Hi, we need an enclosed robotic loading cell for food packers. It stands over a thermoformer's film and lays patties and slices in the pockets, which people now do by hand in a cold room. The buyer is an integrator who fits each cell to one customer's line, so it must arrive ready to level, plug in and run. We'll build 12 a year. Aim for a build cost under €160,000, with under €20,000 of tooling in all. We make the robots ourselves, because spares and service are where we earn.

What's fixed: the film is 1,130 mm wide, 950 mm above the floor, with its return run down at 410 mm. It has four lanes of 130 x 150 mm pockets, 20 mm deep, at 190 and 450 mm each side of the middle, 535 mm apart. We also supply the plain 4.2 m frame that carries the film; the film and its chains are theirs. Product arrives across the film in two lanes, 1,170 mm up and 1.75 m from the film's middle. It's up to 100 mm across, 18 mm thick and 200 g, at 100 a minute. Each robot carries 3.5 kg, gripper included, on an ISO 9409-1-31.5-4-M5 flange. Supply is 400 V three-phase, 6 kW, and air at 6 bar.

The guard gets 2.8 m along the film and 3 m across (infeed and operator's screen may stand out), nothing above 2.8 m, and 1,200 kg for everything. The room is at 4 °C and gets hosed nightly at 60 °C. Nobody may reach the robots while they run. People will push an open door with 200 N and lean on the screen with 250 N, and a 100 kg cleaner will step on the film frame's lower edge. We have a stainless fabrication shop, a machine shop, paint and assembly, and the usual outside suppliers for castings, plastics, electronics and finishing.

The designer's answer:

**A hundred products a minute**

One product per stroke gives one arm 0.6 s a cycle. The gripper opens and shuts in 0.1 s each, which leaves 0.2 s each way. The longest swing between belt and pocket is 88°, so the mean speed would be 440°/s and the peak about twice that. With two arms each cycle has 1.2 s, or 0.5 s each way, and the peak is 352°/s. I take two arms with a 435°/s base axis.

**Reaching four lanes from the roof**

Floor-standing arms would take the space beside the film that cleaners need, so the arms hang from a portal. Each has a 290 mm upper arm and a 310 mm forearm. With the gripper upright, the wrist reaches 550 mm from the base axis at belt height and 387 mm at the film.

An arm over the film's middle would miss the outer lanes, which are 450 mm away. I therefore stagger the arms across the film, at y = −95 and +210 mm. Each serves the two lanes on its side, and the furthest pocket is 361 mm from its axis.

**Getting product to the arms**

The middle belt is 735 and 910 mm from the two arm axes, out of reach. Longer arms would load shoulder and elbow more. Instead, a plough parts the two lanes at the end of the middle belt, and two short cross belts take them to outer belts at ±515 mm. That makes six belts with the infeed, which takes the product over 1,170 mm up and 1,735 + 11.5 = 1,746.5 mm from the film's middle, as asked. They are 250 mm wide, because one belt must hold two 100 mm lanes.

The plough stands 0.3 mm over its belt and can be set 2 mm each way. Cameras and belt encoders track the product to the pick.

**A portal that drains**

The main frame is 304 tube, 90 x 90 x 3 mm, welded and turned on edge so that water runs off it. A 6 mm wall would add about 190 kg and break the mass limit.

Each arm hangs on two 100 x 60 x 3 mm beams that span 1,240 mm. Half an arm with its plate, 270 N, bends one beam 0.04 mm. The shoulder's 280 N m peak makes a couple of 280 / 0.29 = 970 N, which bends each beam 0.16 mm and moves the blades about 1.2 mm. That happens while the arm accelerates, not while it places.

**Joints built as cartridges**

Every axis uses a bought strain-wave reducer, a frameless motor in a turned can, a brake and an encoder. Three motor sizes cover twelve axes, so the integrator stocks few spares. The reducers of the first four axes are hollow and the harness runs through them. A cable pack outside the arm would trap food.

With link masses estimated and 3.5 kg on the flange:

- J1: about 4 kg m² × 25 rad/s² = 100 N m, against 280 peak.
- J2, arm level and gripper hanging: 9.81 × (8.5×0.17 + 5.5×0.33 + 3×0.47 + 5×0.60) = 75 N m, against 97 rated. Its brake holds 4 × 50 = 200 N m.
- J3: 9.81 × (5.5×0.04 + 3×0.18 + 5×0.31) = 23 N m, against 33 rated.
- J4: nothing at rest with the gripper hanging; 10 N m if the load is held out sideways, against 33.
- J5: up to 3.5 × 16 × 0.29 = 16 N m while swinging, against 18 peak.
- J6 only turns the gripper; it has 4 N m rated.

**Arm castings without dies**

Twelve cells need 24 of each link a year. Dies for five links would swallow the tooling budget, so the links are sand-cast in A356 from wooden patterns, then milled and painted. This asks for draft, rounded cores and walls of about 8 mm. Stainless links with the same walls would weigh three times as much, and J2 has only 22 N m to spare. The wrist's fork and body are milled from 6061 and anodised.

**Picking soft product up from below**

Suction marks soft patties and draws in fat. Instead two bevelled blades slide under the product, from 153 mm apart to 44. A 32 mm air cylinder moves a slotted acetal yoke that swings both jaws. It pulls with 410 N, or 205 × 34 / 158 = 44 N at each blade. A sprung stripper holds the product down as the blades withdraw 1 mm above the film.

**Belts that come off for washing**

Each belt is endless, and one of its rollers sits in slots. The idler of a long belt moves 45 mm inward to slacken it. The three long conveyors stand on wheels on two tracks; two M6 bolts hold each. Without them the outer two roll aside, and so does the middle one once the cross belts are off. Side plates are laser-cut, the large rollers turned and welded, and beds routed from HDPE. Four 250 W hollow-shaft gearmotors and two 24 V drum motors drive the belts. The weakest pulls 2 / 0.025 = 80 N, while ten products weigh 20 N.

**Guard, screen and film frame**

Four doors swing 100°, with polycarbonate panes and coded magnetic locks. The screen hangs outside on a bent 54 mm tube. The film frame is plain tube and sheet.

**Cables and hoses**

A roof box holds safety relay, contactors and 24 V supply, and meets the drive cabinet through two plugs. Seventeen cables to the belts run down inside one post and on in open ducts. Each arm has one socket and one air inlet. A rotary union carries air across J6.

**Order of assembly and service**

The portal is welded, then stands on its feet. Panes go in next, then the arms, which are built on the bench from the base out. Grippers follow once the arms hang. Conveyors and film frame come next, then the panels and strips that shut the film's passage up to the film. Infeed, screen and roof box follow, then doors and wiring. The geared motors come off from outside their conveyors.

**Check against the brief**

- 100 a minute: to be tested. The longest swing alone fills the 0.5 s at 352°/s, and a much faster one would overload J5. So the arms must rise and sink while they swing; moving the pick points along the belts would shorten the swing.
- Four lanes: met, 361 mm needed and 387 available.
- Product size: met. The jaws open to 153 mm and the end lips stand 120 mm apart, for 100 mm; the stripper gives way by up to 53 mm, for 18 mm.
- 3.5 kg: met standing still with the gripper hanging; to be tested at full speed, where J5 has only 2 N m in hand. Held level at the blades it asks 10 N m of J5, which is rated for 7, so that pose is for short moves only.
- Guard: met, 2.54 m along the film over arm bracket and stop button, 2.70 m across over the door handles.
- Height: met, 2.48 m at the roof box.
- Mass: about 1,075 kg by estimate, without the drive cabinet; to be weighed.
- 6 kW: to be measured. The nameplates add up to 7.3 kW, but the motors don't all work at full load together. Their load over a cycle must be added up first, and the drives limited if it passes 6 kW.
- Hot washing: to be tested. The bought parts' ratings at 4 °C must be checked too. The arms' joints and covers are sealed. Water would enter open-ended tubes, so welded caps shut the film frame's legs and chain guides, the infeed stand's legs and the stiles where the doors meet; the hinge stiles have closed inserts. The infeed's foot bars are 53 mm across their corners and end on 55 mm bosses that cover them. Unbolting the conveyors for washing bares the rivet nuts in the tracks, so all rivet nuts have closed ends.
- Door, 200 N: met in bending, 200 × 1,098 / 2 / 770 = 143 MPa in the rails with both stop pegs bearing. Welding scatter could load one first. One alone would put 285 MPa in its rail, and 304 yields at about 210, so each door's upper peg is eccentric by 1.5 mm, and we turn it on its screw until both bear. Each peg then presses on its rail's 2 mm wall with 200 × 1,131 / 33 / 2 = 3,430 N. Whether that dents the wall is still to be calculated; a solid plug in the rail would prevent it.
- Screen, 250 N: met pressing down; with 200 N of its own weight the tube sees 450 × 342 / 5,808 = 27 MPa. To be tested leaning on its front, which with that weight makes (250 × 620 + 200 × 126) / 1,030 = 175 MPa in the bracket. The same push twists it with 250 × 0.43 = 108 N m, which that sum must still take in.
- Cleaner on the film frame: met, about 981 × 3,950 / 4 / 8,770 = 110 MPa in the lower rail, against 210, even without help from the sheet.
- Film width: missed so far. The frame's side sheets stand 2 × (567 − 1.9) = 1,130 mm apart, so the 1,130 mm film has no play on its return run. The frame's two sides must stand further apart.
- Keeping people out: missed so far, though the film's passage is shut up to the film. The film frame alone would leave 345 mm open to the floor, and a slot beside it, 53 mm wide at the chain guide and up to 93 mm below that. At each end a panel under the return run and a strip up to each of the frame's sides close both, screwed on once the film frame stands. They keep 5 mm off the frame and 10 mm under the film, and the corners left behind the frame's rails are under 30 mm across. But the strips end level with the film, and the flap pane above stands 55 mm further out. At each of its ends a gap about 40 mm wide is left, both from below and beside the post. A hand fits through it and on over the film, and the right-hand arm's axis is only 1,150 − 910 = 240 mm inside. A folded plate at each of these four corners must close it, underneath from strip to pane and at the side from pane to post. The panels end 155 mm over the floor, about level with the doors. That gap, the 380 x 70 mm opening over the infeed belt, the gaps beside and below that conveyor, and the open roof are still to be checked against a person's reach. Where the arms can be reached, a tunnel round the infeed or a roof panel must prevent it.
- Ready to level, plug in and run: missed so far. The drive cabinet, with robot controllers, inverters and air set, is still to be designed. The cabinet and all other additions have 1,200 − 1,075 = 125 kg left. The film frame still needs levelling feet: its legs must be shortened to take them, and we have to work out how each foot is locked once the frame is level. We calibrate belts and cameras at our works, leaving only a check on site.
- Cost: not costed. Build and tooling must be priced against €160,000 and €20,000. Wooden patterns, stock tube, laser-cut plate and shared cartridges serve it.

Two more weak spots. The photocells on the right-hand belt stand upstream of the cross belt and see no product, and those on the left-hand belt stand beyond its pick point. Tracking on both therefore rests on cameras and encoders, until the photocells are moved between cross belt and pick point. The encoder magnets give an estimated 43 mT where the sensor needs 40, which must be measured.

I haven't drawn the drive cabinet, the film frame's feet or the plates at the flap panes' ends, nor a tunnel or roof panel, so the model below lacks them. I won't release it until cabinet, feet and plates are designed and the reach at infeed, floor and roof is checked and, where needed, guarded, and the other open points above are settled.

design.py (build123d, millimetres) builds the pieces and their assembly, and ends with product, the parts list, where each made piece names the folder of its shop programs. Part 1 of 5:

FILE: design.py
"""Robotic loading cell: a stainless portal, two hanging six-axis arms and six belts over a thermoformer's film."""
import math
from bisect import bisect
from collections import defaultdict
from dataclasses import dataclass, replace
from itertools import accumulate

from build123d import *


# ---------------------------------------------------------------- stock
THIN, SKIN, SHEET, PLATE, QUARTER, LUG, FLAT, THICK = 1.52, 1.9, 3.04, 4.76, 6.35, 7.94, 9.53, 12.7   # stainless gauges
PANE, PANE_HOLE = 5, 9   # the holes leave the polycarbonate room to grow, under wide rubber-backed washers
WASHERS = {"Washer": (18, 6.4, 1.6), "Washer M4": (9, 4.3, 0.8), "Washer M8": (16, 8.4, 1.6), "Pane washer": (20, 5.3, 2), "Nose shim": (11, 8.1, 1), "Idler shim": (23.5, 20.1, 1.2)}   # outside, bore, thickness
PITCH = {2: 0.4, 2.5: 0.45, 3: 0.5, 4: 0.7, 5: 0.8, 6: 1, 8: 1.25, 10: 1.5, 12: 1.75, 16: 2, 20: 2.5}
CLEAR = {2: 2.2, 2.5: 2.7, 3: 3.4, 4: 4.5, 5: 5.5, 6: 6.6, 8: 9, 10: 11, 12: 13.5}
RIVET_NUT = {5: (7, 13), 6: (9, 15)}   # hole and depth of thread; they give the thin tube walls a full thread, and their closed ends keep water out
DOWEL_SLOT = (0.02, 1)   # play of a pair's second dowel in its slot: across, and each way along
SIDES = (-1, 1)
CORNERS = [(sx, sy) for sx in SIDES for sy in SIDES]

# ---------------------------------------------------------------- portal
POST, SILL, SIDE_RAIL, TUBE_WALL, TUBE_R, NOTCH_R = 90, 70, 60, 3, 7, 6.5   # square tube, turned on edge
POST_X, OUTER_Y, INNER_Y = 1150, 1200, 775
FOOT_Z, RAIL_Z, SILL_Z, TIE_Z = 140, 2038, 1115, 185
FOOT_T, FOOT_NUT = 19.05, 10   # plate under each post, and the thin nut that locks its foot
POST_Z = FOOT_Z + FOOT_T
SIDE_RAIL_Y, BEAM_Y = 1150, 620
CABLE_HOLES, CABLE_HOLE_D = (1045, 1900), 32       # heights on the inner side of one post
DRAIN = (POST_Z + 9, 10)   # height and size of the hole that lets wash water out of that post, just over its foot's weld
POST_HOLES = [(z, CABLE_HOLE_D) for z in CABLE_HOLES] + [DRAIN]
BRACE_D, BRACE_WALL, BRACE_LAND = 50, 2, POST / 2 / math.sqrt(2)   # a brace lands in the middle of one face of the tube
END_BRACE, LONG_BRACE, SKEW_BRACE = (1400, 150), (1310, 330), (1410, 520)   # height at the post, place on the roof
ROBOT_AT, ROBOT_SPAN = {-1: (-735, -95), 1: (910, 210)}, 290   # the arms are staggered: each loads the two lanes on its side of the film
ROBOT_BEAM_H, ROBOT_BEAM_W, ROBOT_BEAM_DROP = 100, 60, 8
PAD_Z = RAIL_Z - ROBOT_BEAM_DROP + ROBOT_BEAM_H / 2
MOUNT_Z = PAD_Z + THICK
ROBOT_PLATE, ROBOT_PLATE_HOLE = (350, 220, 20), 128   # the plug plate comes out through the hole
PLATE_BOLT_Y, JACK_Y, MOUNT_DOWEL, MOUNT_DOWEL_DEPTH = 88, 60, 8, 11
TAB, TAB_ROOT, TAB_TIP, TAB_T, TAB_HOLE, PANE_GAP = 32, 44, 20, PLATE, 22, 8
SIDE_PANE_Z, TOP_PANE_Z, TAB_INSET = (214, 1972), (1167, 1972), 190
FLAP_Y, FLAP_Z, FLAP_BAR, FLAP_SCREWS, FLAP_ROD, FLAP_RODS = 685, (960, 1130), 30, (25, 125), 12, (9, 100, 143)
GAP_Y, GAP_Z = 660, (155, 950)
# Panels and strips shut the film's passage up to the film: their outer edge and line of screws, the heights of both pieces' screws and of the panel's rods, and play to frame and film
SHUT_Y, SHUT_SCREWS, SHUT_RODS, SHUT_PLAY = (695, 680), ((200, 290), (430, 670, 910)), (164, 325), (5, 10)
DUCT, DUCT_X, CROSS_DUCT_X = (45, 40, 2), (-1095, 720), -1068   # open cable channels beside the tracks and across them
# Stop stations on the corner posts: the corner, and the way that they look. Those inside also free the guard locks
STATIONS, STATION, STATION_Z = [((1, -1), (1, 1)), ((1, 1), (1, 1)), ((-1, -1), (1, 1)), ((1, 1), (-1, -1))], (68, 45), 1200

# ---------------------------------------------------------------- guard leaves
STILE, RAIL_D, LEAF_Y, PIVOT_X, MEET_X, LEAF_SWING = 30, 25, 1290, 1135, 19, 100
INSERT_RIM, LEAF_PLAY = 2, 3   # a leaf stands on the rim of its lower insert, and has this play under the upper lug
LEAF_Z = (FOOT_Z + LUG + INSERT_RIM, RAIL_Z)
UPPER_LUG_Z = LEAF_Z[1] + INSERT_RIM + LEAF_PLAY
LEAF_RAILS = [165 + k * (LEAF_Z[1] - STILE / 2 - 165) / 3 for k in range(4)]
WINDOW_X, WINDOW_Z = 220, (1040, 1270)
PANE_SCREWS = (260, 900, 1410, 1930)               # heights
HANDLE_D, HANDLE_SPAN, HANDLE_OUT, HANDLE_R = 10, 130, 40, 15
PIN_D, PIN_HEAD, PIN_KEEPER, PEG, STOP_R = 16, (42, 3), 15, (20, 26), 40
PEG_OFFSET, PEG_BORE = 1.5, 10.2   # the upper peg turns on an M10 screw, so that both pegs can be made to bear
SWITCH_X, SWITCH = 150, (80, 30, 45)
ARMATURE, ARMATURE_PAD = (32, 6), 20   # height and thickness; square bar under the top rail
ARMATURE_Z = LEAF_RAILS[-1] - (RAIL_D + ARMATURE_PAD) / 2

# ---------------------------------------------------------------- thermoformer
LEG, LEG_X, LEG_Y, LEG_H = 90, 2020, 610, 860
FILM_Z, FILM_X, FILM_LOW, FILM_HALF, FILM_DEPTH, FILM_R = 950, 2100, 410, 564, 25, 70
POCKET, POCKET_LANES, POCKET_ROWS, POCKET_PITCH = (130, 150), (-450, -190, 190, 450), 8, 535
POCKET_FIRST = (1 - POCKET_ROWS) * POCKET_PITCH / 2
BED_Y, LOW_RAIL, LEDGE, GUIDE = 567, (60, 385), (40, 780), (40, 100)
CHEEK_T, CHEEK_W, CHEEK_SCREWS = 20, 190, (520, 780)   # thickness and screws
FORMER_TIE, FORMER_TIE_Z, TIE_SCREWS = 30, 390, 56

# ---------------------------------------------------------------- conveyors
BELT_Z, BELT_W, BELT_T, CONVEYOR_X = 1170, 250, 1.5, (-515, 0, 515)
SIDE_X, ROD_D, NOSE_ROD_D, BED_T = 128, 20, 10, 10   # rods and bed
ROLLER_D, DRUM_D, ROLLER_Y = 70, 95, 690
# Flanged ball bearings F6802 and F6804: bore, outside, width, inner ring's outside, flange and its thickness. The ring that turns is tight, and the one that stands slides
STUB_BEARING, IDLER_BEARING = (15, 24, 5, 17.9, 26, 1.1), (ROD_D, 32, 7, 23.8, 35, 1.5)
STUB_D, STUB_SHOULDER, PLATE_SEAT, IDLER_SEAT = STUB_BEARING[0] + 0.01, (17.5, 1.4), STUB_BEARING[1] + 0.02, IDLER_BEARING[1] - 0.02
CROWN, CROWN_L = 0.5, 80   # each end of a roller tapers by this much over this length, and so centres its belt
# Slots that slacken a belt for washing, and tension and steer it: how far the idler, the infeed's nose and a drum motor give
IDLER_SLACK, NOSE_SLACK, DRUM_SLACK, TAKE_UP = 45, 32, 14, 3
ROLLER_Z = BELT_Z - BELT_T - ROLLER_D / 2
ROD_Z = BELT_Z - BELT_T - BED_T - ROD_D / 2
NOSE_Z = BELT_Z - BELT_T - ROD_D / 2
ROD_PITCH, TRANSFER_BED, INFEED_ROD_PITCH, INFEED_MID, INFEED_BED = 450, 1200, 340, -1245, 890
# A long bed is fixed by its middle screw, and grows and shrinks under the outer ones: their play each way, and width and depth for their heads
BED_PLAY, BED_SINK = 4, (10.5, 4)
DRUM_AT = (-900, 1023)
NOSE_BARS = [(-755, NOSE_Z), (-1735, NOSE_Z), (-1645, 1120), (-985, 1092)]   # tail, nose, return, snub
INFEED_HOLES, INFEED_SLOT = [(-1689, 1145), (-1676, 1145), (-1634, 1130), (-1634, 1118)], [(-873, 1086), (-873, 1100)]   # spare, in both side plates
STAND_Y, STAND_ROD_Z, STAND_LEG, STAND_BAR, STAND_TIE = (-790, -1220), 1010, 50, 40, 30
STAND_FOOT_X, STAND_BAR_Z, STAND_TIES, STAND_LOW, BOSS_D, BOSS_H = 175, 125, (205, 750), 90, 55, 60   # the boss covers the bar's end
TRACK, TRACK_Y, TRACK_Z, TRACK_PLAY = 40, 560, 1025, 3   # play of a conveyor at each track, until it is bolted to the front one
WHEEL_D, WHEEL_W, WHEEL_X, WHEEL_LUG_Z, WHEEL_SLEEVE = 56, 38, 152, (990, 1150), (14, 25.4, 1.6)
HOOD, HOOD_MID, HOOD_TILT, HOOD_SCREWS = (178, 390, 150), (-30, 122), 30, (207, 283)
HOOD_GLANDS, GEARBOX_SCREWS, GEARBOX_FLANGE = [(-100, 10), (-100, -20)], [(-75, -58), (44, -58), (-75, 40), (44, 66)], 10
DRIVE_D, KEY, KEY_DEPTH = 14, (5, 40, 45), 3       # key: width, length, middle from the roller's face; DIN 6885
KEYWAY = KEY[0] - 0.02
# Cameras and belt encoders place the product, and the light barrier stops what stands too high
SENSOR_Y, SENSOR_Z, SENSOR_ROD, SENSOR_GAP, SENSOR_X = -590, (1110, 1235), 12, 28, (-60, 70)
BLOCK, BLOCK_SCREWS, SENSOR_BEND = (25, 70, 50), 54, 24
BARRIER, SIDE_TOP = (-1665, 1200), BELT_Z - 2      # light barrier across the infeed's nose; top edge of its side plates
# No arm reaches the middle belt. At its far end a plough parts the two lanes of product, and a cross belt takes each to the belt under an arm
PLOUGH_TIP, PLOUGH_ANGLE, PLOUGH_T, PLOUGH_RODS = 255, 30, 12, (510, 555)
PLOUGH_GAP, PLOUGH_SET = 0.3, 2   # over the belt, and how far its slotted ears let it be set each way
PLOUGH_Z = BELT_Z + PLOUGH_GAP + PLOUGH_T
CROSS_X, CROSS_HALF, CROSS_RODS, CROSS_FOOT, CROSS_BOLTS = CONVEYOR_X[2] / 2, 106.5, (-50, 50), (120, 20), 80
DRUM_MOTOR_D, DRUM_MOTOR_Z, SPINDLE_D = 50, 1075, 12

# ---------------------------------------------------------------- screen, roof box, light
SCREEN, SCREEN_X, SCREEN_Y, SCREEN_Z = (440, 390, 140), -1580, -1230, 1478
PANEL, DISPLAY, PANEL_CUT, PANEL_UP, PANEL_SCREWS = (430, 252), (358, 182), (380, 200), 8, (404, 226)
BAR_D, BAR_L, BAR_IN, BAR_SCREWS = 44, 402, 14, 300
ARM_D, ARM_R, ARM_Y, ARM_Z, ARM_END = 54, 250, -1135, 2152, -1100
SWIVEL_D, SWIVEL_H = 52, 28
SWIVEL_BORE, SWIVEL_PCD, SWIVEL_LUG, SCREEN_SWING, SCREEN_ENTRY, DOUBLER = 22, 42, 20, 120, 18, (420, 122)
GASKET = (1.5, 1.2)                                # free and squeezed
# A box on the screen's flank holds the stop and reset buttons out beyond the side bar, facing the operator
BUTTON_BOX, BUTTON_BOX_AT, BUTTON_BOX_SCREWS, BUTTONS = (100, 120, 45), (-60, 112), (90, 25), {"Stop button": (66, 25), "Reset button": (66, -30)}
BOX, BOX_X, BOX_Y, BOX_Z, BOX_DOOR = (310, 200, 380), -920, -1170, 2095, 18
BOX_BOLTS, FRAME_EARTH = (220, (60, 160)), (110, -16)
LIGHT_AT, LIGHT_SCREWS = (1045, -SIDE_RAIL_Y), 44
CAMERA_Y = 510                                     # one over each outer belt

# ---------------------------------------------------------------- arms
SHOULDER_Z, UPPER_ARM, FOREARM, FLANGE, OFFSET = 375, 290, 310, 70, 20
RANGES = [(-180, 180), (-127.5, 127.5), (-142.5, 142.5), (-270, 270), (-122.5, 132.5), (-270, 270)]
POSES = {-1: (32, -90, 90, 0, 0, 58), 1: (60, -90, 90, 0, 0, 30)}
SEAM, PILOT, FIT, STOCK = 1, 3, 0.05, 2.5          # gap between links, depth and play of a pilot, stock in cored bores
SEAL_W, SEAL_PRESS, FLOAT = 6, 0.3, 0.8            # face seal in each gap, and the room of the spring behind a floating bearing
BASE_H, BASE_R, BASE_FOOT, BASE_PCD, PLUG_PLATE, PLUG_PCD = 195, 84, (110, 18), 196, 124, 112   # flange and plug plate
SHOULDER_R, BARREL_R, ARM_SIDE, SHOULDER_CAP, LINK_WALL, FLOOR, HUB_FLOOR = 82, 80, 92, 66, 8, 13, 12   # walls
BOSS_R, BOSS_H_ARM, WEB_Z = (83, 66), 90, (4, 82)
ELBOW, ELBOW_BACK, ELBOW_FRONT, ELBOW_SIDE, ELBOW_CAP, ELBOW_SINK, COLLAR_R = (136, 124), -112, 131, 71, -66, 15, 56
ELBOW_LID, ELBOW_LID_SCREWS, VALVE_SCREWS, VALVE_H = 8, (100, 86), 36, 50   # screws and valve
PLUG, PLUG_SCREWS, AIR_AT, VENT_AT = (60, 30), [(-37, 0), (37, 0)], (0, 32), (0, -32)
FORK_ROOT, FORK_FLOOR, FORK_GAP, FORK_SIDE, FORK_HALF, CHEEK_R, FORK_COVER = -72, -65, 32, 54, 40, 46, 5
FORK_SCREWS, FORK_COVER_SCREWS = (66, 36), [(-28, 27), (28, 27), (-30, -60), (30, -60)]
FOREARM_L = FOREARM + FORK_ROOT - ELBOW_FRONT - SEAM
FOREARM_SKIN = [(0, 54, 54, 2), (14, 54, 54, 2), (40, 50, 56, 2.5), (66, 45, 59.5, 3.6), (92, 41, 59.5, 4.6), (FOREARM_L, FORK_HALF, 59, 5)]
FOREARM_ROOM = [(PILOT + HUB_FLOOR + 3, 46, 46, 2), (40, 43, 48, 2.5), (66, 38, 51, 3.5), (FOREARM_L - 14, 34, 52, 4.5)]
WRIST_R, WRIST_HALF, WRIST_OUTPUT, TRUNNION_D, TRUNNION_Y = 31, 30.5, 27, 34, -37   # bores and trunnion
WRIST_MOTOR_Z, PULLEY_D, PULLEY_W = -101, 14.8, 7   # 24 teeth of 2 mm
SLIDE_HALF, SLIDE_Z, SLIDE_SCREWS, SLIDE_WAY = 23.5, (-125, -44), [(-15, -56), (15, -56)], (-4, 1)   # the J5 motor's slide, which tensions the belt
BOARD, BOARD_T, BOARD_HOLES = (24, 14, 6), 1.0, [(-9, 3.5), (9, 3.5)]
MAGNET_GAP = 1   # an encoder's ring runs this far clear of the brake's back and of the board's edge
UNION_H, UNION_D, UNION_RING, UNION_PORT = 42, 56, (16, 32), (12, 21)   # rotary union that takes the gripper's air across J6
STAY_SCREWS, FITTINGS = {26: 14, FLANGE + sum(UNION_RING) / 2: 7}, [(-9, 3), (9, 3)]   # the stay's screws by height, and the hose fittings on the wrist
# The gripper is long enough to reach down between belt and track to the film
GRIP_PAD, GRIP_BAR, GRIP_PIVOT, GRIP_PIN, GRIP_PIN_D, GRIP_BLADE_Z, GRIP_STROKE, GRIP_SWING = (64, 14), 16, (48, 36), (14, 60), 6, 194, 10, 20
CYLINDER, CYLINDER_SCREWS, CYLINDER_PORTS, FINGER_BUSH = (45, 33, 32), [(17, 17), (-17, -17)], [(-12, 8), (12, 25)], (10, 8, 3)
BLADE_X, BLADE_HALF, BLADE_LAND, BLADE_BEVEL, LIP_X, LIP_Y, LIP_H = (22, 72), 63, 0.15, 15, (28, 70), 60, 24
STRIPPER_D, STRIPPER_BAR, STRIPPER_ROD, STRIPPER_Y, STRIPPER_LIFT = 72, (12, 25), (6, 114.5), 29, 53
SPRING_WIRE, SPRING_D, SPRING_COILS, SPRING_FREE = 0.6, 8, 26, 100


@dataclass(frozen=True)
class Drive:
    """One size of joint cartridge. z = 0 is the back of the reducer's flange and the output points to +z"""
    name: str
    flange: tuple      # diameter, thickness
    case: float
    length: float
    ring: tuple        # flange screws: size, length, count, circle
    output: float
    bolts: tuple       # output screws: size, length, count, circle
    wave: tuple        # wave generator: diameter, top
    can: tuple         # diameter, length
    stator: tuple      # outside, bore
    bearing: tuple     # bore, outside, width, inner ring's outside
    shaft: tuple       # rotor seat, bore, front end
    brake: float
    ties: tuple        # size, length, count, circle
    tube: float
    spigot: float
    magnet: tuple      # the encoder's ring: outside, length
    lift: float        # of the encoder's board over the brake's back

    wall = property(lambda s: s.bearing[2] + (2 if s.tube else 1))
    stub = property(lambda s: s.bearing[0] - 1)
    flat = property(lambda s: s.stub / 2 - 0.6)
    brake_z = property(lambda s: -s.can[1] - s.wall)
    back = property(lambda s: s.brake_z - s.brake)
    magnet_z = property(lambda s: s.back - MAGNET_GAP - s.magnet[1])
    board_z = property(lambda s: s.back - s.lift)
    board_r = property(lambda s: s.magnet[0] / 2 + MAGNET_GAP)
    seal = property(lambda s: s.flange[0] + 6)


LARGE = Drive("Large", (138, 10), 113, 44, (6, 20, 8, 125), 80, (8, 25, 6, 56), (72, 20), (106, 50), (85, 52), (25, 37, 7, 28.8), (29, 20, 20), 20, (4, 90, 4, 96), 19, 76, (36, 8), 4)
MEDIUM = Drive("Medium", (98, 8), 80, 37, (4, 16, 8, 89), 56, (6, 20, 6, 40), (48, 16), (76, 40), (60, 36), (20, 32, 7, 23.8), (23, 16, 16), 14, (3, 70, 4, 68), 15, 52, (30, 8), 4)
SMALL = Drive("Small", (62, 6), 48, 18, (3, 12, 6, 55), 40, (5, 12, 4, 31.5), (33, 9), (45, 31), (35, 20), (8, 16, 5, 10.6), (10, 0, 14), 8, (2.5, 50, 4, 40), 0, 30, (13, 7), 3)
LEAD_HOLE, LEAD_IN, DOWEL, CABLE_TUBE_WALL, MOTOR_PLUG = 6.5, 0.5, 5, 0.5, (12, 7, 4)   # a dowel is twice as long as thick
PITCH_DRIVE = replace(SMALL, name="Pitch", bolts=(4, 10, 6, 20))
J1_SEAT = BASE_H + SEAM + PILOT - LARGE.length
J2_SEAT = ARM_SIDE + PILOT - LARGE.length
J3_SEAT = MEDIUM.length - SEAM - ELBOW_SINK        # from the upper arm's inner face
J4_SEAT = ELBOW_FRONT + SEAM + PILOT - MEDIUM.length
J5_BACK = WRIST_OUTPUT + SMALL.length
J5_SEAT = J5_BACK - SMALL.flange[1]
J6_SEAT = FLANGE - SMALL.length
SHOULDER_FOOT = BASE_H + SEAM - SHOULDER_Z
# Round covers: outside, screw circle, screws, spigot, crown, depth of the hollow
CAP, SHOULDER_COVER, ELBOW_COVER = (92, 83, 3, 74, 13, 6), (162, 153, 4, 142, 27, 20), (128, 119, 4, 110, 24, 18)
COVER_RIM, COVER_SPIGOT, CORD, CAP_SEAT = 4, 6, 2, 98
CAP_TURN = 30   # keeps the screws of the shoulder's cap clear of those of J2's reducer


# ================================================================ features
HOLE_TABLE = []   # each drilled hole of the pieces built so far, as on a drawing


def on(origin, normal, x=None):
    return Plane(origin, x_dir=x, z_dir=normal) if x else Plane(origin, z_dir=normal)


def top(z):
    return Plane.XY.offset(z)


def under(z):
    return on((0, 0, z), (0, 0, -1), (1, 0, 0))


def side(y, way=1):
    """A face across Y that looks along way; on it the first size is x and the second is z (way -1) or -z (way 1)."""
    return on((0, y, 0), (0, way, 0), (1, 0, 0))


def ring(count, circle, start=0, at=(0, 0)):
    turns = [math.radians(start + 360 * k / count) for k in range(count)]
    return [(at[0] + circle / 2 * math.cos(a), at[1] + circle / 2 * math.sin(a)) for a in turns]


def grid(w, h, at=(0, 0)):
    return [(at[0] + sx * w / 2, at[1] + sy * h / 2) for sx, sy in CORNERS]


def flange_spots(s, at=(0, 0)):
    return ring(*s.ring[2:], 22.5 if s.tube else 0, at)


def output_spots(s):
    return ring(*s.bolts[2:])


def dowel_spot(s):
    return ring(1, s.bolts[3], 540 / s.bolts[2])[0]


def tie_spots(s, at=(0, 0)):
    return ring(*s.ties[2:], 45, at)


def cover_spots(cover, at=(0, 0)):
    return ring(cover[2], cover[1], 45 if cover[2] == 4 else 0, at)


def recess(plane, d, depth, spots=((0, 0),), mode=Mode.SUBTRACT):
    with BuildSketch(plane) as circles:
        with Locations(*spots):
            Circle(d / 2)
    extrude(circles.sketch, -depth, mode=mode)


def boss(plane, d, height, spots=((0, 0),)):
    recess(plane, d, -height, spots, Mode.ADD)


def pilot(plane, d, depth, at=(0, 0)):
    """A bore that locates, with its lead-in."""
    recess(plane, d, depth, [at])
    with Locations(plane * Pos(*at)):
        Cone(d / 2, d / 2 + LEAD_IN, LEAD_IN, align=(Align.CENTER, Align.CENTER, Align.MAX), mode=Mode.SUBTRACT)


def listed(plane, spots, **hole):
    HOLE_TABLE.extend(dict(at=plane.from_local_coords(p), along=-plane.z_dir, **hole) for p in spots)


def drill(plane, spots, d, depth, kind="drill"):
    """Through holes; kind "ream" for H7, "flat" for a counterbore."""
    recess(plane, d, depth, spots)
    listed(plane, spots, kind=kind, d=d, depth=depth)


def ream_blind(plane, spots, d, depth):
    recess(plane, d, depth, spots)
    recess(plane, d - 0.2, depth + 1, spots)
    listed(plane, spots, kind="ream", d=d, depth=depth, blind=True)


def tap(plane, spots, size, depth, blind=True, pitch=None):
    pitch = pitch or PITCH[size]
    recess(plane, size, depth, spots)
    if blind:
        recess(plane, size - pitch, depth + 2.5 * pitch, spots)
    listed(plane, spots, kind="tap", d=size, depth=depth, pitch=pitch, blind=blind)


def countersink(plane, spots, size, depth):
    """For ISO 10642 screws."""
    head = 2.24 * size
    recess(plane, CLEAR[size], depth, spots)
    with Locations(*[plane * Pos(*p) for p in spots]):
        Cone(size / 2, head / 2, (head - size) / 2, align=(Align.CENTER, Align.CENTER, Align.MAX), mode=Mode.SUBTRACT)
    listed(plane, spots, kind="sink", d=CLEAR[size], depth=depth, head=head)


def slot(plane, a, b, width, depth):
    way = Vector(b) - Vector(a)
    with BuildSketch(plane) as sketch:
        with Locations(Vector(a) + way / 2):
            SlotCenterToCenter(way.length, width, rotation=math.degrees(math.atan2(way.Y, way.X)))
    extrude(sketch.sketch, -depth, mode=Mode.SUBTRACT)


def dowel_slot(spot, d):
    """Ends and width of the slot for a pair's second dowel. It points at the first, so that their distance needn't match."""
    way = Vector(spot).normalized() * DOWEL_SLOT[1]
    return *[(spot[0] + s * way.X, spot[1] + s * way.Y) for s in SIDES], d + DOWEL_SLOT[0]


def outline(points, plane=Plane.XY):
    """A face through corners (u, v); a third size rounds that corner."""
    with BuildSketch(plane) as sketch:
        with BuildLine():
            Polyline(*[p[:2] for p in points], close=True)
        make_face()
        for u, v, radius in [p for p in points if len(p) > 2]:
            fillet(sketch.vertices().sort_by_distance((u, v, 0))[0], radius)
    return sketch.sketch


def rounded(w, h, r, plane=Plane.XY, at=(0, 0), turn=0):
    with BuildSketch(plane) as sketch:
        with Locations(at):
            RectangleRounded(w, h, r, rotation=turn) if r else Rectangle(w, h, rotation=turn)
    return sketch.sketch


def turned(*points, mode=Mode.ADD):
    """Revolves corners (diameter, z) about Z; a third size chamfers that corner."""
    corners = []
    for k, (d, z, *edge) in enumerate(points):
        here = Vector(d / 2, z)
        near = [Vector(p[0] / 2, p[1]) for p in (points[k - 1], points[(k + 1) % len(points)])]
        corners += [here + (p - here).normalized() * edge[0] for p in near] if edge else [here]
    revolve(outline([(c.X, c.Y) for c in corners], Plane.XZ), Axis.Z, mode=mode)


def sleeve(outside, inside, z0, z1):
    turned((inside, z0), (outside, z0), (outside, z1), (inside, z1))


def wrapped(wheels, plane=Plane.XY, grow=0):
    """The face inside a band laid anticlockwise round wheels (u, v, radius); a negative radius presses from outside."""
    wheels = [(Vector(u, v), r + grow) for u, v, r in wheels]
    runs = []
    for (a, ra), (b, rb) in zip(wheels, wheels[1:] + wheels[:1]):
        way = (b - a).normalized().rotate(Axis.Z, math.degrees(math.asin((ra - rb) / (b - a).length)))
        out = Vector(way.Y, -way.X)
        runs.append((a + out * ra, b + out * rb, way))
    with BuildSketch(plane) as sketch:
        with BuildLine():
            for (start, end, way), (following, *_) in zip(runs, runs[1:] + runs[:1]):
                Line(start, end)
                TangentArc(end, following, tangent=way)
        make_face()
    return sketch.sketch


def prism(sketch, amount, way=(0, 0, 1), mode=Mode.ADD):
    extrude(sketch, amount, dir=way, mode=mode)


def edge_of(size, r=TUBE_R):
    """From the axis of a square tube on edge to its rounded corner."""
    return size / math.sqrt(2) - r * (math.sqrt(2) - 1)


def square_tube(w, h, x0, x1, r=TUBE_R, turn=0, wall=TUBE_WALL):
    plane = Plane.YZ.offset(x0)
    extrude(rounded(w, h, r, plane, turn=turn), x1 - x0)
    extrude(rounded(w - 2 * wall, h - 2 * wall, r - wall, plane, turn=turn), x1 - x0, mode=Mode.SUBTRACT)


def notch(x, size, y=0):
    """A fish mouth for a tube on edge that crosses along Z."""
    extrude(rounded(size, size, NOTCH_R, at=(x, y), turn=45), size, both=True, mode=Mode.SUBTRACT)


def mitre(x, normal):
    split(bisect_by=on((x, 0, 0), normal), keep=Keep.BOTTOM)


def setback(size, partner, r=TUBE_R):
    """The saw blunts the tips of a fish mouth"""
    return round(partner / math.sqrt(2) - edge_of(size, r) + 5)


def notched_tube(size, partner, span, r=TUBE_R):
    with BuildPart() as tube:
        square_tube(size, size, setback(size, partner, r), span - setback(size, partner, r), r, 45)
        notch(0, partner)
        notch(span, partner)
    return tube.part


def plain_tube(w, h, length, r=TUBE_R, turn=0):
    with BuildPart() as tube:
        square_tube(w, h, 0, length, r, turn)
    return tube.part


def round_bar(d, length, wall=0):
    with BuildPart() as bar:
        boss(Plane.YZ, d, length)
        if wall:
            recess(Plane.YZ, d - 2 * wall, -length)
    return bar.part


def bent(d, points, radius, wall=0):
    with BuildPart() as rod:
        with BuildLine() as path:
            FilletPolyline(*points, radius=radius)
        with BuildSketch(on(points[0], Vector(points[1]) - Vector(points[0]))):
            Circle(d / 2)
            if wall:
                Circle(d / 2 - wall, mode=Mode.SUBTRACT)
        sweep(path=path.line)
    return rod.part


def tray(w, h, depth, t):
    """A sheet on z = 0 with four flanges folded up at a radius of one thickness; the welds that shut its corners are not drawn"""
    for across, along, turn in ((w, h, 0), (h, w, 90)):
        plane = Plane.XZ.rotated((0, 0, turn))
        a, b = across / 2, across / 2 - t
        fold = outline([(-a, depth), (-a, 0, 2 * t), (a, 0, 2 * t), (a, depth), (b, depth), (b, t, t), (-b, t, t), (-b, depth)], plane)
        extrude(fold, along / 2 - 3 * t, both=True)
        for s in SIDES:
            extrude(rounded(t, depth - 3 * t, 0, plane, (s * (a - t / 2), (depth + 3 * t) / 2)), along / 2 - t - 0.3, both=True)


# ================================================================ portal
def make_corner_post():
    with BuildPart() as post:
        square_tube(POST, POST, 0, RAIL_Z - POST_Z + POST, turn=45)
        mitre(RAIL_Z - POST_Z, (1, -1, 0))
    return post.part


def make_inner_post(holes=()):
    with BuildPart() as post:
        square_tube(POST, POST, 0, RAIL_Z - POST_Z - setback(POST, POST), turn=45)
        notch(RAIL_Z - POST_Z, POST)
        for z, d in holes:
            drill(on((z - POST_Z, 0, 0), (0, 1, 1), (1, 0, 0)).offset(POST / 2), [(0, 0)], d, TUBE_WALL)
    return post.part


def make_end_rail():
    with BuildPart() as rail:
        square_tube(POST, POST, -POST, 2 * OUTER_Y + POST, turn=45)
        mitre(0, (-1, -1, 0))
        mitre(2 * OUTER_Y, (1, -1, 0))
    return rail.part


def make_roof_beam():
    return notched_tube(POST, POST, 2 * POST_X)


def make_side_rail():
    return notched_tube(SIDE_RAIL, POST, 2 * POST_X)


def make_sill():
    return notched_tube(SILL, POST, 2 * INNER_Y)


def make_robot_beam():
    with BuildPart() as beam:
        square_tube(ROBOT_BEAM_H, ROBOT_BEAM_W, 12, 2 * BEAM_Y - 12)
        for x in (0, 2 * BEAM_Y):
            notch(x, POST, ROBOT_BEAM_DROP)
    return beam.part


def brace_ends(kind, sx, sy):
    """Both ends of a brace in the corner sx, sy, each with the outward normal of its cut."""
    land, roof = BRACE_LAND, RAIL_Z - BRACE_LAND
    ends = {"End": [(POST_X + land, INNER_Y - land, END_BRACE[0]), (-1, 1, 0), (POST_X + land, END_BRACE[1], roof), (-1, 0, 1)],
            "Long": [(POST_X - land, INNER_Y - land, LONG_BRACE[0]), (1, 1, 0), (LONG_BRACE[1], BEAM_Y + land, roof), (0, -1, 1)],
            "Skew": [(POST_X - land, OUTER_Y - land, SKEW_BRACE[0]), (1, 1, 0), (SKEW_BRACE[1], BEAM_Y + land, roof), (0, -1, 1)],
            "Tie": [(POST_X + land, INNER_Y + land, TIE_Z), (-1, -1, 0), (POST_X + land, OUTER_Y - land, TIE_Z), (-1, 1, 0)]}[kind]
    return [Vector(sx * x, sy * y, z) for x, y, z in ends]


def brace_plane(kind, sx, sy):
    start, _, end, _ = brace_ends(kind, sx, sy)
    way = (end - start).normalized()
    return on(start, Vector(sx, 0, 0) - way * (way.X * sx), way)


def make_brace(kind, hand=1):
    start, first, end, second = brace_ends(kind, 1, hand)
    plane, length = brace_plane(kind, 1, hand), (end - start).length
    with BuildPart() as brace:
        boss(Plane.YZ.offset(-80), BRACE_D, length + 160)
        recess(Plane.YZ.offset(-80), BRACE_D - 2 * BRACE_WALL, -length - 160)
        mitre(0, plane.to_local_coords(start + first))
        mitre(length, plane.to_local_coords(start + second))
    return brace.part


def make_foot_plate():
    with BuildPart() as plate:
        extrude(rounded(POST, POST, TUBE_R, turn=45), FOOT_T)
        tap(top(FOOT_T), [(0, 0)], 20, FOOT_T, False)
    return plate.part


def make_cone_foot():
    with BuildPart() as foot:
        turned((0, 0), (116, 0, 3), (116, 12), (52, 112), (20, 112), (20, 200), (0, 200))
    return foot.part


def make_rivet_nut(size):
    """Drawn without the bulge that setting raises behind the wall"""
    d, length = RIVET_NUT[size]
    with BuildPart() as nut:
        turned((0, -length - 1.5), (d, -length - 1.5), (d, 0), (size, 0), (size, -length), (0, -length))
    return nut.part


def make_wall_grommet(hole, bore, wall):
    with BuildPart() as grommet:
        turned((bore, 1.5), (hole + 3, 1.5), (hole + 3, 0), (hole, 0), (hole, -wall), (hole + 1.5, -wall), (hole - 1, -wall - 2), (bore, -wall - 2))
    return grommet.part


def make_robot_pad():
    with BuildPart() as pad:
        extrude(rounded(40, ROBOT_PLATE[1], 4), THICK)
        tap(top(THICK), [(0, s * PLATE_BOLT_Y) for s in SIDES], 12, THICK, False)
        drill(top(THICK), [(0, 0)], MOUNT_DOWEL, THICK, "ream")
    return pad.part


def make_robot_plate():
    length, width, t = ROBOT_PLATE
    with BuildPart() as plate:
        extrude(rounded(length, width, 0), t)
        recess(top(t), ROBOT_PLATE_HOLE, t)
        drill(top(t), grid(ROBOT_SPAN, 2 * PLATE_BOLT_Y) + ring(4, BASE_PCD, 45), CLEAR[12], t)
        tap(top(t), grid(ROBOT_SPAN, 2 * JACK_Y), 8, t, False)
        drill(top(t), ring(2, ROBOT_SPAN) + ring(2, BASE_PCD, 90), MOUNT_DOWEL, t, "ream")
    return plate.part


def make_duct(length):
    w, h, t = DUCT
    with BuildPart() as duct:
        extrude(outline([(-w / 2, h), (-w / 2, 0), (w / 2, 0), (w / 2, h), (w / 2 - t, h), (w / 2 - t, t), (t - w / 2, t), (t - w / 2, h)], Plane.YZ), length, dir=(1, 0, 0))
    return duct.part


def make_pane_tab():
    with BuildPart() as tab:
        prism(outline([(0, -TAB_ROOT / 2), (TAB, -TAB_TIP / 2, 6), (TAB, TAB_TIP / 2, 6), (0, TAB_ROOT / 2)]), TAB_T)
        tap(top(TAB_T), [(TAB_HOLE, 0)], 5, TAB_T, False)
    return tab.part


def tab_heights(heights):
    """The top panes, next to the arms, have a third tab a side."""
    return [heights[0] + TAB_INSET, heights[1] - TAB_INSET] + [sum(heights) / 2] * (heights == TOP_PANE_Z)


def end_pane_spots(span, heights):
    return [(s * (span / 2 - edge_of(POST) - TAB_HOLE), z - sum(heights) / 2) for s in SIDES for z in tab_heights(heights)]


def make_end_pane(span, heights):
    with BuildPart() as pane:
        extrude(rounded(span - 2 * (edge_of(POST) + PANE_GAP), heights[1] - heights[0], 6), PANE)
        drill(top(PANE), end_pane_spots(span, heights), PANE_HOLE, PANE)
    return pane.part


def make_flap_bar():
    with BuildPart() as bar:
        extrude(rounded(FLAP_BAR, FLAP_Z[1] - FLAP_Z[0], 2, at=(0, (FLAP_Z[1] - FLAP_Z[0]) / 2)), THICK)
        tap(top(THICK), [(0, z) for z in FLAP_SCREWS], 5, THICK, False)
    return bar.part


def make_flap_rod():
    return round_bar(FLAP_ROD, 2 * FLAP_Y - FLAP_BAR)


def make_flap_pane():
    with BuildPart() as pane:
        extrude(rounded(2 * FLAP_Y + FLAP_BAR, 150, 6, at=(0, 75)), PANE)
        drill(top(PANE), [(s * FLAP_Y, z) for s in SIDES for z in FLAP_SCREWS], PANE_HOLE, PANE)
    return pane.part


def make_gap_strip():
    width = INNER_Y - edge_of(POST) - GAP_Y
    with BuildPart() as strip:
        prism(outline([(0, 0), (width, 0, 10), (width, GAP_Z[1] - GAP_Z[0], 10), (0, GAP_Z[1] - GAP_Z[0])]), PLATE)
        tap(top(PLATE), [(width + GAP_Y - SHUT_Y[1], z - GAP_Z[0]) for row in SHUT_SCREWS for z in row], 5, PLATE, False)
    return strip.part


# ================================================================ guard leaves
LUG_PIVOT = (POST_X - PIVOT_X, LEAF_Y - OUTER_Y)
LUG_STOP = ring(1, 2 * STOP_R, LEAF_SWING + math.degrees(math.asin((RAIL_D + PEG[0]) / 2 / STOP_R)), LUG_PIVOT)[0]
UPPER_STILE_Z = (WINDOW_Z[1] - STILE, LEAF_Z[1])
LOWER_STILE_Z = (LEAF_Z[0], WINDOW_Z[0] + STILE)


def make_pivot_lug(upper=False):
    apex = POST / math.sqrt(2)
    with BuildPart() as lug:
        prism(outline([(-26, apex - 26), (0, apex), (34, apex - 34), (34, 106, 10), (4, 132, 10), (-26, 132, 10)]), LUG)
        drill(top(LUG), [LUG_PIVOT], PIN_D, LUG, "ream")
        tap(top(LUG), [(LUG_PIVOT[0], LUG_PIVOT[1] - PIN_KEEPER)], 5, LUG, False)
        if upper:
            tap(top(LUG), [(LUG_STOP[0], LUG_STOP[1] - PEG_OFFSET)], 10, LUG, False)
    return lug.part


def make_eccentric_peg():
    d, length = PEG
    with BuildPart() as peg:
        boss(top(0), d, length)
        drill(top(length), [(PEG_OFFSET, 0)], PEG_BORE, length)
    return peg.part


def make_pivot_pin():
    """A screw through its head keeps it in the lug."""
    d, t = PIN_HEAD
    with BuildPart() as pin:
        turned((0, -t), (d, -t, 0.5), (d, 0), (PIN_D - FIT, 0), (PIN_D - FIT, 30, 1), (0, 30))
        drill(top(0), [(PIN_KEEPER, 0)], CLEAR[5], t)
    return pin.part


def stile_screws(heights):
    return [z for z in PANE_SCREWS if heights[0] < z < heights[1]]


def make_stile(heights):
    with BuildPart() as stile:
        square_tube(STILE, STILE, *heights, 4)
        drill(top(STILE / 2), [(z, 0) for z in stile_screws(heights)], RIVET_NUT[5][0], TUBE_WALL)
    return stile.part


def make_stile_cap():
    with BuildPart() as cap:
        extrude(rounded(STILE, STILE, 4), SHEET)
    return cap.part


def make_leaf_rail():
    return round_bar(RAIL_D, PIVOT_X - MEET_X - STILE, 2)


def make_window_bar():
    length = WINDOW_X - MEET_X - STILE
    with BuildPart() as bar:
        square_tube(STILE, STILE, 0, length + STILE, 4)
        mitre(length, (1, -1, 0))
    return bar.part


def make_window_upright():
    length = WINDOW_Z[1] - WINDOW_Z[0] - STILE
    with BuildPart() as upright:
        square_tube(STILE, STILE, -STILE, length + STILE, 4)
        mitre(0, (-1, -1, 0))
        mitre(length, (1, -1, 0))
    return upright.part


HANDLE_PATH = [(0, 0, 0), (0, HANDLE_OUT, 0), (HANDLE_SPAN, HANDLE_OUT, 0), (HANDLE_SPAN, 0, 0)]


def make_handle():
    return bent(HANDLE_D, HANDLE_PATH, HANDLE_R)


def make_leaf_pane(window):
    inner, outer, low, high = MEET_X - 13, PIVOT_X + 12, LEAF_RAILS[0], LEAF_RAILS[-1]
    cut = [(inner, WINDOW_Z[1] - 20), (WINDOW_X - 20, WINDOW_Z[1] - 20, 8), (WINDOW_X - 20, WINDOW_Z[0] + 20, 8), (inner, WINDOW_Z[0] + 20)]
    with BuildPart() as pane:
        prism(outline([(inner, low, 6), (outer, low, 6), (outer, high, 6), (inner, high, 6)] + cut * window), PANE)
        drill(top(PANE), [(x, z) for x in (MEET_X, PIVOT_X) for z in PANE_SCREWS] + [(SWITCH_X + x, ARMATURE_Z) for x, _ in SWITCH_SPOTS], PANE_HOLE, PANE)
    return pane.part


def make_stile_insert():
    with BuildPart() as insert:
        extrude(rounded(STILE, STILE, 4), -INSERT_RIM)
        extrude(rounded(STILE - 2 * TUBE_WALL + 0.1, STILE - 2 * TUBE_WALL + 0.1, 1), 26)
        recess(under(-2), PIN_D + 0.1, 26)
    return insert.part


SWITCH_SPOTS = [(s * 28, LEAF_Y - STILE / 2 - PANE - ARMATURE[1] - SWITCH[1] / 2) for s in SIDES]


def make_switch_plate():
    root, tip = SIDE_RAIL_Y + edge_of(SIDE_RAIL), LEAF_Y - STILE / 2 - PANE - 1
    with BuildPart() as plate:
        prism(outline([(-50, root), (50, root), (50, tip, 6), (-50, tip, 6)]), PLATE)
        drill(top(PLATE), SWITCH_SPOTS, CLEAR[5], PLATE)
    return plate.part


def make_door_switch():
    with BuildPart() as switch:
        extrude(rounded(*SWITCH[:2], 4), -SWITCH[2])
        recess(top(0), 5, 10, [(x, 0) for x, _ in SWITCH_SPOTS])
    return switch.part


def make_armature():
    h, t = ARMATURE
    with BuildPart() as armature:
        extrude(rounded(SWITCH[0], h, 4), t)
        countersink(top(t), [(x, 0) for x, _ in SWITCH_SPOTS], 5, t)
    return armature.part


def make_armature_pad():
    with BuildPart() as pad:
        extrude(rounded(SWITCH[0], ARMATURE_PAD, 0), ARMATURE_PAD / 2, both=True)
        tap(top(ARMATURE_PAD / 2), [(x, 0) for x, _ in SWITCH_SPOTS], 5, 11)
    return pad.part


# ================================================================ thermoformer
BED_L = 2 * LEG_X - LEG
LEG_SCREWS = [(z, 0) for z in CHEEK_SCREWS] + [(FORMER_TIE_Z, s * TIE_SCREWS / 2) for s in SIDES]


def make_former_leg():
    with BuildPart() as leg:
        square_tube(LEG, LEG, PLATE, LEG_H, 5)
        drill(top(LEG / 2), LEG_SCREWS, RIVET_NUT[6][0], TUBE_WALL)
    return leg.part


def make_former_rail(size):
    return plain_tube(size, size, BED_L, turn=45)


def make_chain_guide():
    return plain_tube(*GUIDE, BED_L - 2 * PLATE, 4)


def make_guide_cap():
    with BuildPart() as cap:
        extrude(rounded(*GUIDE, 4, Plane.YZ), PLATE)
    return cap.part


def make_former_cap():
    with BuildPart() as cap:
        extrude(rounded(LEG, LEG, 5), PLATE)
    return cap.part


def make_former_tie():
    return plain_tube(FORMER_TIE, FORMER_TIE, 2 * (LEG_Y - PLATE) - LEG, 4)


def make_tie_flange():
    with BuildPart() as flange:
        extrude(rounded(TIE_SCREWS + 20, FORMER_TIE + 4, 4), PLATE)
        drill(top(PLATE), ring(2, TIE_SCREWS), CLEAR[6], PLATE)
    return flange.part


def make_former_side():
    with BuildPart() as panel:
        prism(outline([(0, LOW_RAIL[1] - 10), (BED_L / 2, LOW_RAIL[1] - 10), (BED_L / 2, FILM_Z - 60), (0, FILM_Z - 60)]), SKIN)
    return panel.part


def make_web_cheek():
    x, r = FILM_X - FILM_DEPTH - LEG_X, FILM_R - FILM_DEPTH
    low, high = FILM_LOW + FILM_DEPTH, FILM_Z - FILM_DEPTH
    with BuildPart() as cheek:
        prism(outline([(x - CHEEK_W, low), (x, low, r), (x, high, r), (x - CHEEK_W, high)]), CHEEK_T)
        drill(top(CHEEK_T), [(0, z) for z in CHEEK_SCREWS], CLEAR[6], CHEEK_T)
    return cheek.part


def round_rail(size):
    """The middle of a film frame's rail on edge, and how far from there a guard's edge turns round its corners."""
    return BED_Y + edge_of(size), (size / 2 + SHUT_PLAY[0]) * math.sqrt(2)


def make_passage_panel():
    """It fills the room under the return run, and dips under both lower rails."""
    (size, z), inner = LOW_RAIL, BED_Y - SKIN - SHUT_PLAY[0]
    u, r = round_rail(size)
    low = z - 10 - SHUT_PLAY[0]   # clear of the side sheet's lower edge
    half = [(SHUT_Y[0], GAP_Z[0], 10), (SHUT_Y[0], z - 2), (u + r - 2, z - 2), (u, z - r), (u - r + z - low, low), (inner, low), (inner, FILM_LOW - SHUT_PLAY[1])]
    with BuildPart() as panel:
        prism(outline(half + [(-y, *rest) for y, *rest in half[::-1]]), SKIN)
        drill(top(SKIN), [(s * SHUT_Y[1], h) for s in SIDES for h in SHUT_SCREWS[0]], PANE_HOLE, SKIN)
    return panel.part


def make_passage_strip():
    """It follows the film frame's side, but not behind the rails, so that it comes off sideways."""
    flank, high, low, edge = BED_Y + SHUT_PLAY[0], FILM_Z + 2 - GUIDE[1] - SHUT_PLAY[0], LOW_RAIL[1] + 2, []
    for size, z in (LOW_RAIL, LEDGE):
        u, r = round_rail(size)
        edge += [(flank, z - r), (u, z - r), (u + r, z), (u, z + r), (flank, z + r)]
    edge[:3] = [(edge[2][0] - 2, low)]
    edge += [(flank, high), (flank + GUIDE[0], high), (flank + GUIDE[0], GAP_Z[1]), (SHUT_Y[0], GAP_Z[1], 10), (SHUT_Y[0], low)]
    with BuildPart() as strip:
        prism(outline(edge), SKIN)
        drill(top(SKIN), [(SHUT_Y[1], h) for h in SHUT_SCREWS[1]], PANE_HOLE, SKIN)
    return strip.part


def make_film_web():
    """The customer's formed film with its return run, drawn as one band"""
    height, middle = FILM_Z - FILM_LOW, (0, (FILM_Z + FILM_LOW) / 2)
    with BuildPart() as web:
        extrude(rounded(2 * FILM_X, height, FILM_R, Plane.XZ, middle), FILM_HALF, both=True)
        extrude(rounded(2 * (FILM_X - FILM_DEPTH), height - 2 * FILM_DEPTH, FILM_R - FILM_DEPTH, Plane.XZ, middle), FILM_HALF, both=True, mode=Mode.SUBTRACT)
        with BuildSketch(top(FILM_Z)):
            with Locations(*[(POCKET_FIRST + k * POCKET_PITCH, y) for k in range(POCKET_ROWS) for y in POCKET_LANES]):
                RectangleRounded(*POCKET, 15)
        extrude(amount=5 - FILM_DEPTH, mode=Mode.SUBTRACT)
    return web.part


# ================================================================ conveyors
SIDE_OUT = SIDE_X + PLATE
LOCK_Z = TRACK_Z - TRACK / 2
WHEEL_Z = TRACK_Z + WHEEL_D / 2
INFEED_RODS = [(INFEED_MID + k * INFEED_ROD_PITCH, ROD_Z) for k in (-1, 0, 1)]
STAND_RODS = [(y, STAND_ROD_Z) for y in STAND_Y]
BLOCK_Z = SENSOR_Z[0] + BLOCK[2] / 2
SENSOR_ROD_X = -SIDE_OUT - BLOCK[0] / 2
SENSOR_PATH = [(SENSOR_ROD_X, SENSOR_Z[0], 0), (SENSOR_ROD_X, SENSOR_Z[1], 0), (110, SENSOR_Z[1], 0)]


TRANSFERS = [("far belt", CONVEYOR_X[2], -1), ("near belt", CONVEYOR_X[0], 1), ("middle belt", CONVEYOR_X[1], 1)]   # -1: turned end for end
TRANSFER_TOP, LUG_Y = ROLLER_Z + 34, TRACK_Y - TRACK / 2 - TRACK_PLAY
CROSS_Y = TRACK_Y - TRACK / 2 - CROSS_FOOT[1] - SIDE_OUT
CROSS_NOSES = [(s * CROSS_HALF, NOSE_Z) for s in SIDES]


def track_bolts(rear):
    return [sx * CROSS_X + s * CROSS_BOLTS / 2 for sx, s in CORNERS] if rear else [x + s * WHEEL_X for x in CONVEYOR_X for s in SIDES]


def make_track(rear):
    with BuildPart() as track:
        square_tube(TRACK, TRACK, LUG / 2 - POST_X, POST_X - LUG / 2, 4)
        drill(top(TRACK / 2), [(x, 0) for x in track_bolts(rear)], RIVET_NUT[6][0], TUBE_WALL)
    return track.part


def make_track_hanger():
    high = SILL_Z - edge_of(SILL)
    with BuildPart() as hanger:
        prism(outline([(-28, TRACK_Z - TRACK - 8, 6), (28, TRACK_Z - TRACK - 8, 6), (45, high), (-45, high)]), LUG)
    return hanger.part

def make_transfer_side(driven):
    """u runs along the belt and v up; the driven side looks inward with +z."""
    with BuildPart() as plate:
        extrude(rounded(2 * ROLLER_Y + 76, 70, 24, at=(0, TRANSFER_TOP - 35)), PLATE)
        drill(top(PLATE), [(ROLLER_Y, ROLLER_Z)], PLATE_SEAT, PLATE, "ream")
        slot(top(PLATE), (-ROLLER_Y - TAKE_UP, ROLLER_Z), (IDLER_SLACK - ROLLER_Y, ROLLER_Z), CLEAR[8], PLATE)
        drill(top(PLATE), [(k * ROD_PITCH, ROD_Z) for k in (-1, 0, 1)], CLEAR[8], PLATE)
        if driven:
            tap(top(PLATE), [(SENSOR_Y + s * BLOCK_SCREWS / 2, BLOCK_Z) for s in SIDES], 5, PLATE, False)
    return plate.part


def make_infeed_side():
    (tail, _), (nose, _), (back, _), (snub, _) = NOSE_BARS
    near, far = STAND_Y
    high, low, foot = SIDE_TOP, 1115, STAND_ROD_Z - 28
    with BuildPart() as plate:
        prism(outline([(nose - 16, high, 4), (nose - 16, high - 20, 8), (back - 6, 1102, 10), (back + 30, 1102, 10), (back + 50, low, 20), (far - 24, low, 10),
                       (far - 24, foot, 10), (far + 24, foot, 10), (far + 24, low, 10), (snub - 22, low, 10), (snub - 22, 1070, 10), (DRUM_AT[0] - 44, 1050, 10),
                       (DRUM_AT[0] - 44, foot, 25), (DRUM_AT[0] + 44, foot, 25), (DRUM_AT[0] + 44, 1075, 10), (near - 20, 1075, 10), (near - 20, foot, 10),
                       (near + 20, foot, 10), (near + 20, low, 10), (tail + 16, high - 24, 8), (tail + 16, high, 4)]), PLATE)
        drill(top(PLATE), [DRUM_AT], PLATE_SEAT, PLATE, "ream")
        drill(top(PLATE), INFEED_RODS + STAND_RODS, CLEAR[8], PLATE)
        drill(top(PLATE), NOSE_BARS[:1] + NOSE_BARS[2:] + INFEED_HOLES, CLEAR[4], PLATE)
        slot(top(PLATE), (nose - TAKE_UP, NOSE_Z), (nose + NOSE_SLACK, NOSE_Z), 4.8, PLATE)
        slot(top(PLATE), *INFEED_SLOT, CLEAR[8], PLATE)
    return plate.part


def make_cross_rod(bed):
    with BuildPart() as rod:
        boss(Plane.YZ.offset(-SIDE_X), ROD_D, 2 * SIDE_X)
        for s in SIDES:
            tap(on((s * SIDE_X, 0, 0), (s, 0, 0)), [(0, 0)], 8, 15)
        if bed:
            tap(top(ROD_D / 2), [(0, 0)], 5, ROD_D, False)
    return rod.part


NOSE_HALF, NOSE_WALL, SHELL_HALF, SHELL_WALL = SIDE_X - WASHERS["Nose shim"][2] - 0.2, 3, BELT_W / 2 - 3, 3
NOSE_SEAT = (SMALL.bearing[1] - 0.01, SMALL.bearing[2])   # for a 688 bearing
NOSE_JOURNAL = (SMALL.bearing[0] - 0.02, NOSE_HALF - SMALL.bearing[2] - 0.1)   # diameter, and the place of its shoulder
IDLER_JOURNAL = (IDLER_BEARING[0] - 0.02, BELT_W / 2 + IDLER_BEARING[5] - IDLER_BEARING[2] - 0.3)
NOSE_ROD, IDLER_ROD = (NOSE_ROD_D, NOSE_JOURNAL, (4, 9)), (22, IDLER_JOURNAL, (8, 15))   # bar, journal, and size and depth of the thread in each end


def make_roller_rod(bar, journal, thread):
    d, shoulder = journal
    with BuildPart() as rod:
        half = [(0, SIDE_X), (d, SIDE_X, 0.3), (d, shoulder), (bar, shoulder)]
        turned(*half, *[(size, -z, *edge) for size, z, *edge in half[::-1]])
        for end in (top(SIDE_X), under(-SIDE_X)):
            tap(end, [(0, 0)], *thread)
    return rod.part


def make_nose_roller():
    (seat, width), bore = NOSE_SEAT, ROD_D - 2 * NOSE_WALL
    with BuildPart() as roller:
        half = [(ROD_D, NOSE_HALF), (seat, NOSE_HALF, 0.3), (seat, NOSE_HALF - width), (bore, NOSE_HALF - width)]
        turned(*half, *[(d, -z, *edge) for d, z, *edge in half[::-1]])
    return roller.part


def make_bed(length, screws, slots=()):
    with BuildPart() as bed:
        extrude(rounded(length, BELT_W - 10, 10), BED_T)
        countersink(top(BED_T), [(u, 0) for u in screws], 5, BED_T)
        for u in slots:
            for width, depth in (BED_SINK, (CLEAR[5], BED_T)):
                slot(top(BED_T), (u - BED_PLAY, 0), (u + BED_PLAY, 0), width, depth)
    return bed.part


def make_roller_shell(d):
    with BuildPart() as shell:
        half = [(d, SHELL_HALF - CROWN_L), (d - 2 * CROWN, SHELL_HALF), (d - 2 * SHELL_WALL, SHELL_HALF)]
        turned(*half, *[(size, -z) for size, z in half[::-1]])
    return shell.part


def roller_rim(d):
    """z = 0 is the roller's face."""
    spigot = d - 2 * SHELL_WALL - 0.2
    return [(spigot, -13, 0.8), (spigot, -3), (d - 2 * CROWN, -3), (d - 2 * CROWN, 0, 0.5)]


def make_idler_end():
    with BuildPart() as end:
        turned((IDLER_SEAT, -13), *roller_rim(ROLLER_D), (IDLER_SEAT, 0, 0.5))
    return end.part


def make_roller_end(d, driven):
    stub = [(STUB_D, 8), (DRIVE_D - 0.02, 9)] + ([(DRIVE_D - 0.02, 75, 0.8), (0, 75)] if driven else [(0, 9)])
    with BuildPart() as end:
        turned((0, -13), *roller_rim(d), (STUB_SHOULDER[0], 0), STUB_SHOULDER, (STUB_D, STUB_SHOULDER[1]), *stub)
        if driven:
            with BuildSketch(side(DRIVE_D / 2 - KEY_DEPTH)):
                with Locations((0, -KEY[2])):
                    SlotOverall(KEY[1], KEYWAY, rotation=90)
            extrude(amount=5, mode=Mode.SUBTRACT)
    return end.part


def make_key():
    with BuildPart() as key:
        with BuildSketch():
            SlotOverall(KEY[1], KEY[0], rotation=90)
        extrude(amount=KEY[0])
    return key.part


def make_flanged_ring(sizes, inner):
    """The flange lies captive between roller and plate."""
    bore, outside, width, race, flange, t = sizes
    with BuildPart() as bearing:
        if inner:
            sleeve(race, bore, 0, width)
        else:
            turned((race + 0.5, 0), (flange, 0), (flange, t), (outside, t), (outside, width, 0.3), (race + 0.5, width))
    return bearing.part


def make_belt(wheels, width, t):
    """A smooth band, without the weave or teeth of its face"""
    with BuildPart() as belt:
        extrude(wrapped(wheels, grow=t), width / 2, both=True)
        extrude(wrapped(wheels), width / 2, both=True, mode=Mode.SUBTRACT)
    return belt.part


TRANSFER_WHEELS = [(s * ROLLER_Y, ROLLER_Z, ROLLER_D / 2) for s in SIDES]
INFEED_WHEELS = [(*bar, ROD_D / 2) for bar in NOSE_BARS[:3]] + [(*NOSE_BARS[3], -ROD_D / 2 - BELT_T), (*DRUM_AT, DRUM_D / 2)]
CROSS_WHEELS = [(*nose, ROD_D / 2) for nose in CROSS_NOSES[::-1]] + [(0, DRUM_MOTOR_Z, DRUM_MOTOR_D / 2)]


def make_cross_side(rear):
    """The rear one reaches down to the track."""
    end, half, low = CROSS_HALF + 12, CROSS_FOOT[0] / 2, TRACK_Z - TRACK
    flank = [(end, SIDE_TOP, 4), (end, NOSE_Z - 12, 8)] + ([(half, DRUM_MOTOR_Z, 20), (half, low, 4)] if rear else [(20, DRUM_MOTOR_Z - 26, 12)])
    with BuildPart() as plate:
        prism(outline([(-u, *rest) for u, *rest in flank] + flank[::-1]), PLATE)
        drill(top(PLATE), CROSS_NOSES, CLEAR[4], PLATE)
        if rear:
            drill(top(PLATE), ring(2, CROSS_BOLTS, at=(0, LOCK_Z)), CLEAR[6], PLATE)
        drill(top(PLATE), [(u, ROD_Z) for u in CROSS_RODS], CLEAR[8], PLATE)
        slot(top(PLATE), (0, DRUM_MOTOR_Z - TAKE_UP), (0, DRUM_MOTOR_Z + DRUM_SLACK), SPINDLE_D + 0.3, PLATE)
    return plate.part


def make_cross_foot():
    length, t = CROSS_FOOT
    with BuildPart() as foot:
        extrude(rounded(length, TRACK, 0), t / 2, both=True)
        drill(top(t / 2), ring(2, CROSS_BOLTS), CLEAR[6], t)
    return foot.part


def make_drum_motor_spindle():
    with BuildPart() as spindle:
        half = [(SPINDLE_D, SIDE_OUT + 8), (SPINDLE_D, SIDE_X), (18, SIDE_X), (18, 100), (40, 100)]
        turned((0, SIDE_OUT + 8), *half, *[(d, -z) for d, z in half[::-1]], (0, -SIDE_OUT - 8))
    return spindle.part


def make_drum_motor_shell():
    with BuildPart() as shell:
        half = [(DRUM_MOTOR_D, SIDE_X - 1 - CROWN_L), (DRUM_MOTOR_D - 2 * CROWN, SIDE_X - 1), (18.1, SIDE_X - 1), (18.1, 101), (44, 101)]
        turned(*half, *[(d, -z) for d, z in half[::-1]])
    return shell.part


def make_plough():
    half, back = BELT_W / 2 - 3, PLOUGH_RODS[1] + 15
    shoulder = PLOUGH_TIP + half / math.tan(math.radians(PLOUGH_ANGLE))
    with BuildPart() as plough:
        prism(outline([(0, PLOUGH_TIP, 4), (half, shoulder, 20), (half, back, 6), (-half, back, 6), (-half, shoulder, 20)]), PLOUGH_T)
        countersink(top(PLOUGH_T), [(0, y) for y in PLOUGH_RODS], 5, PLOUGH_T)
    return plough.part
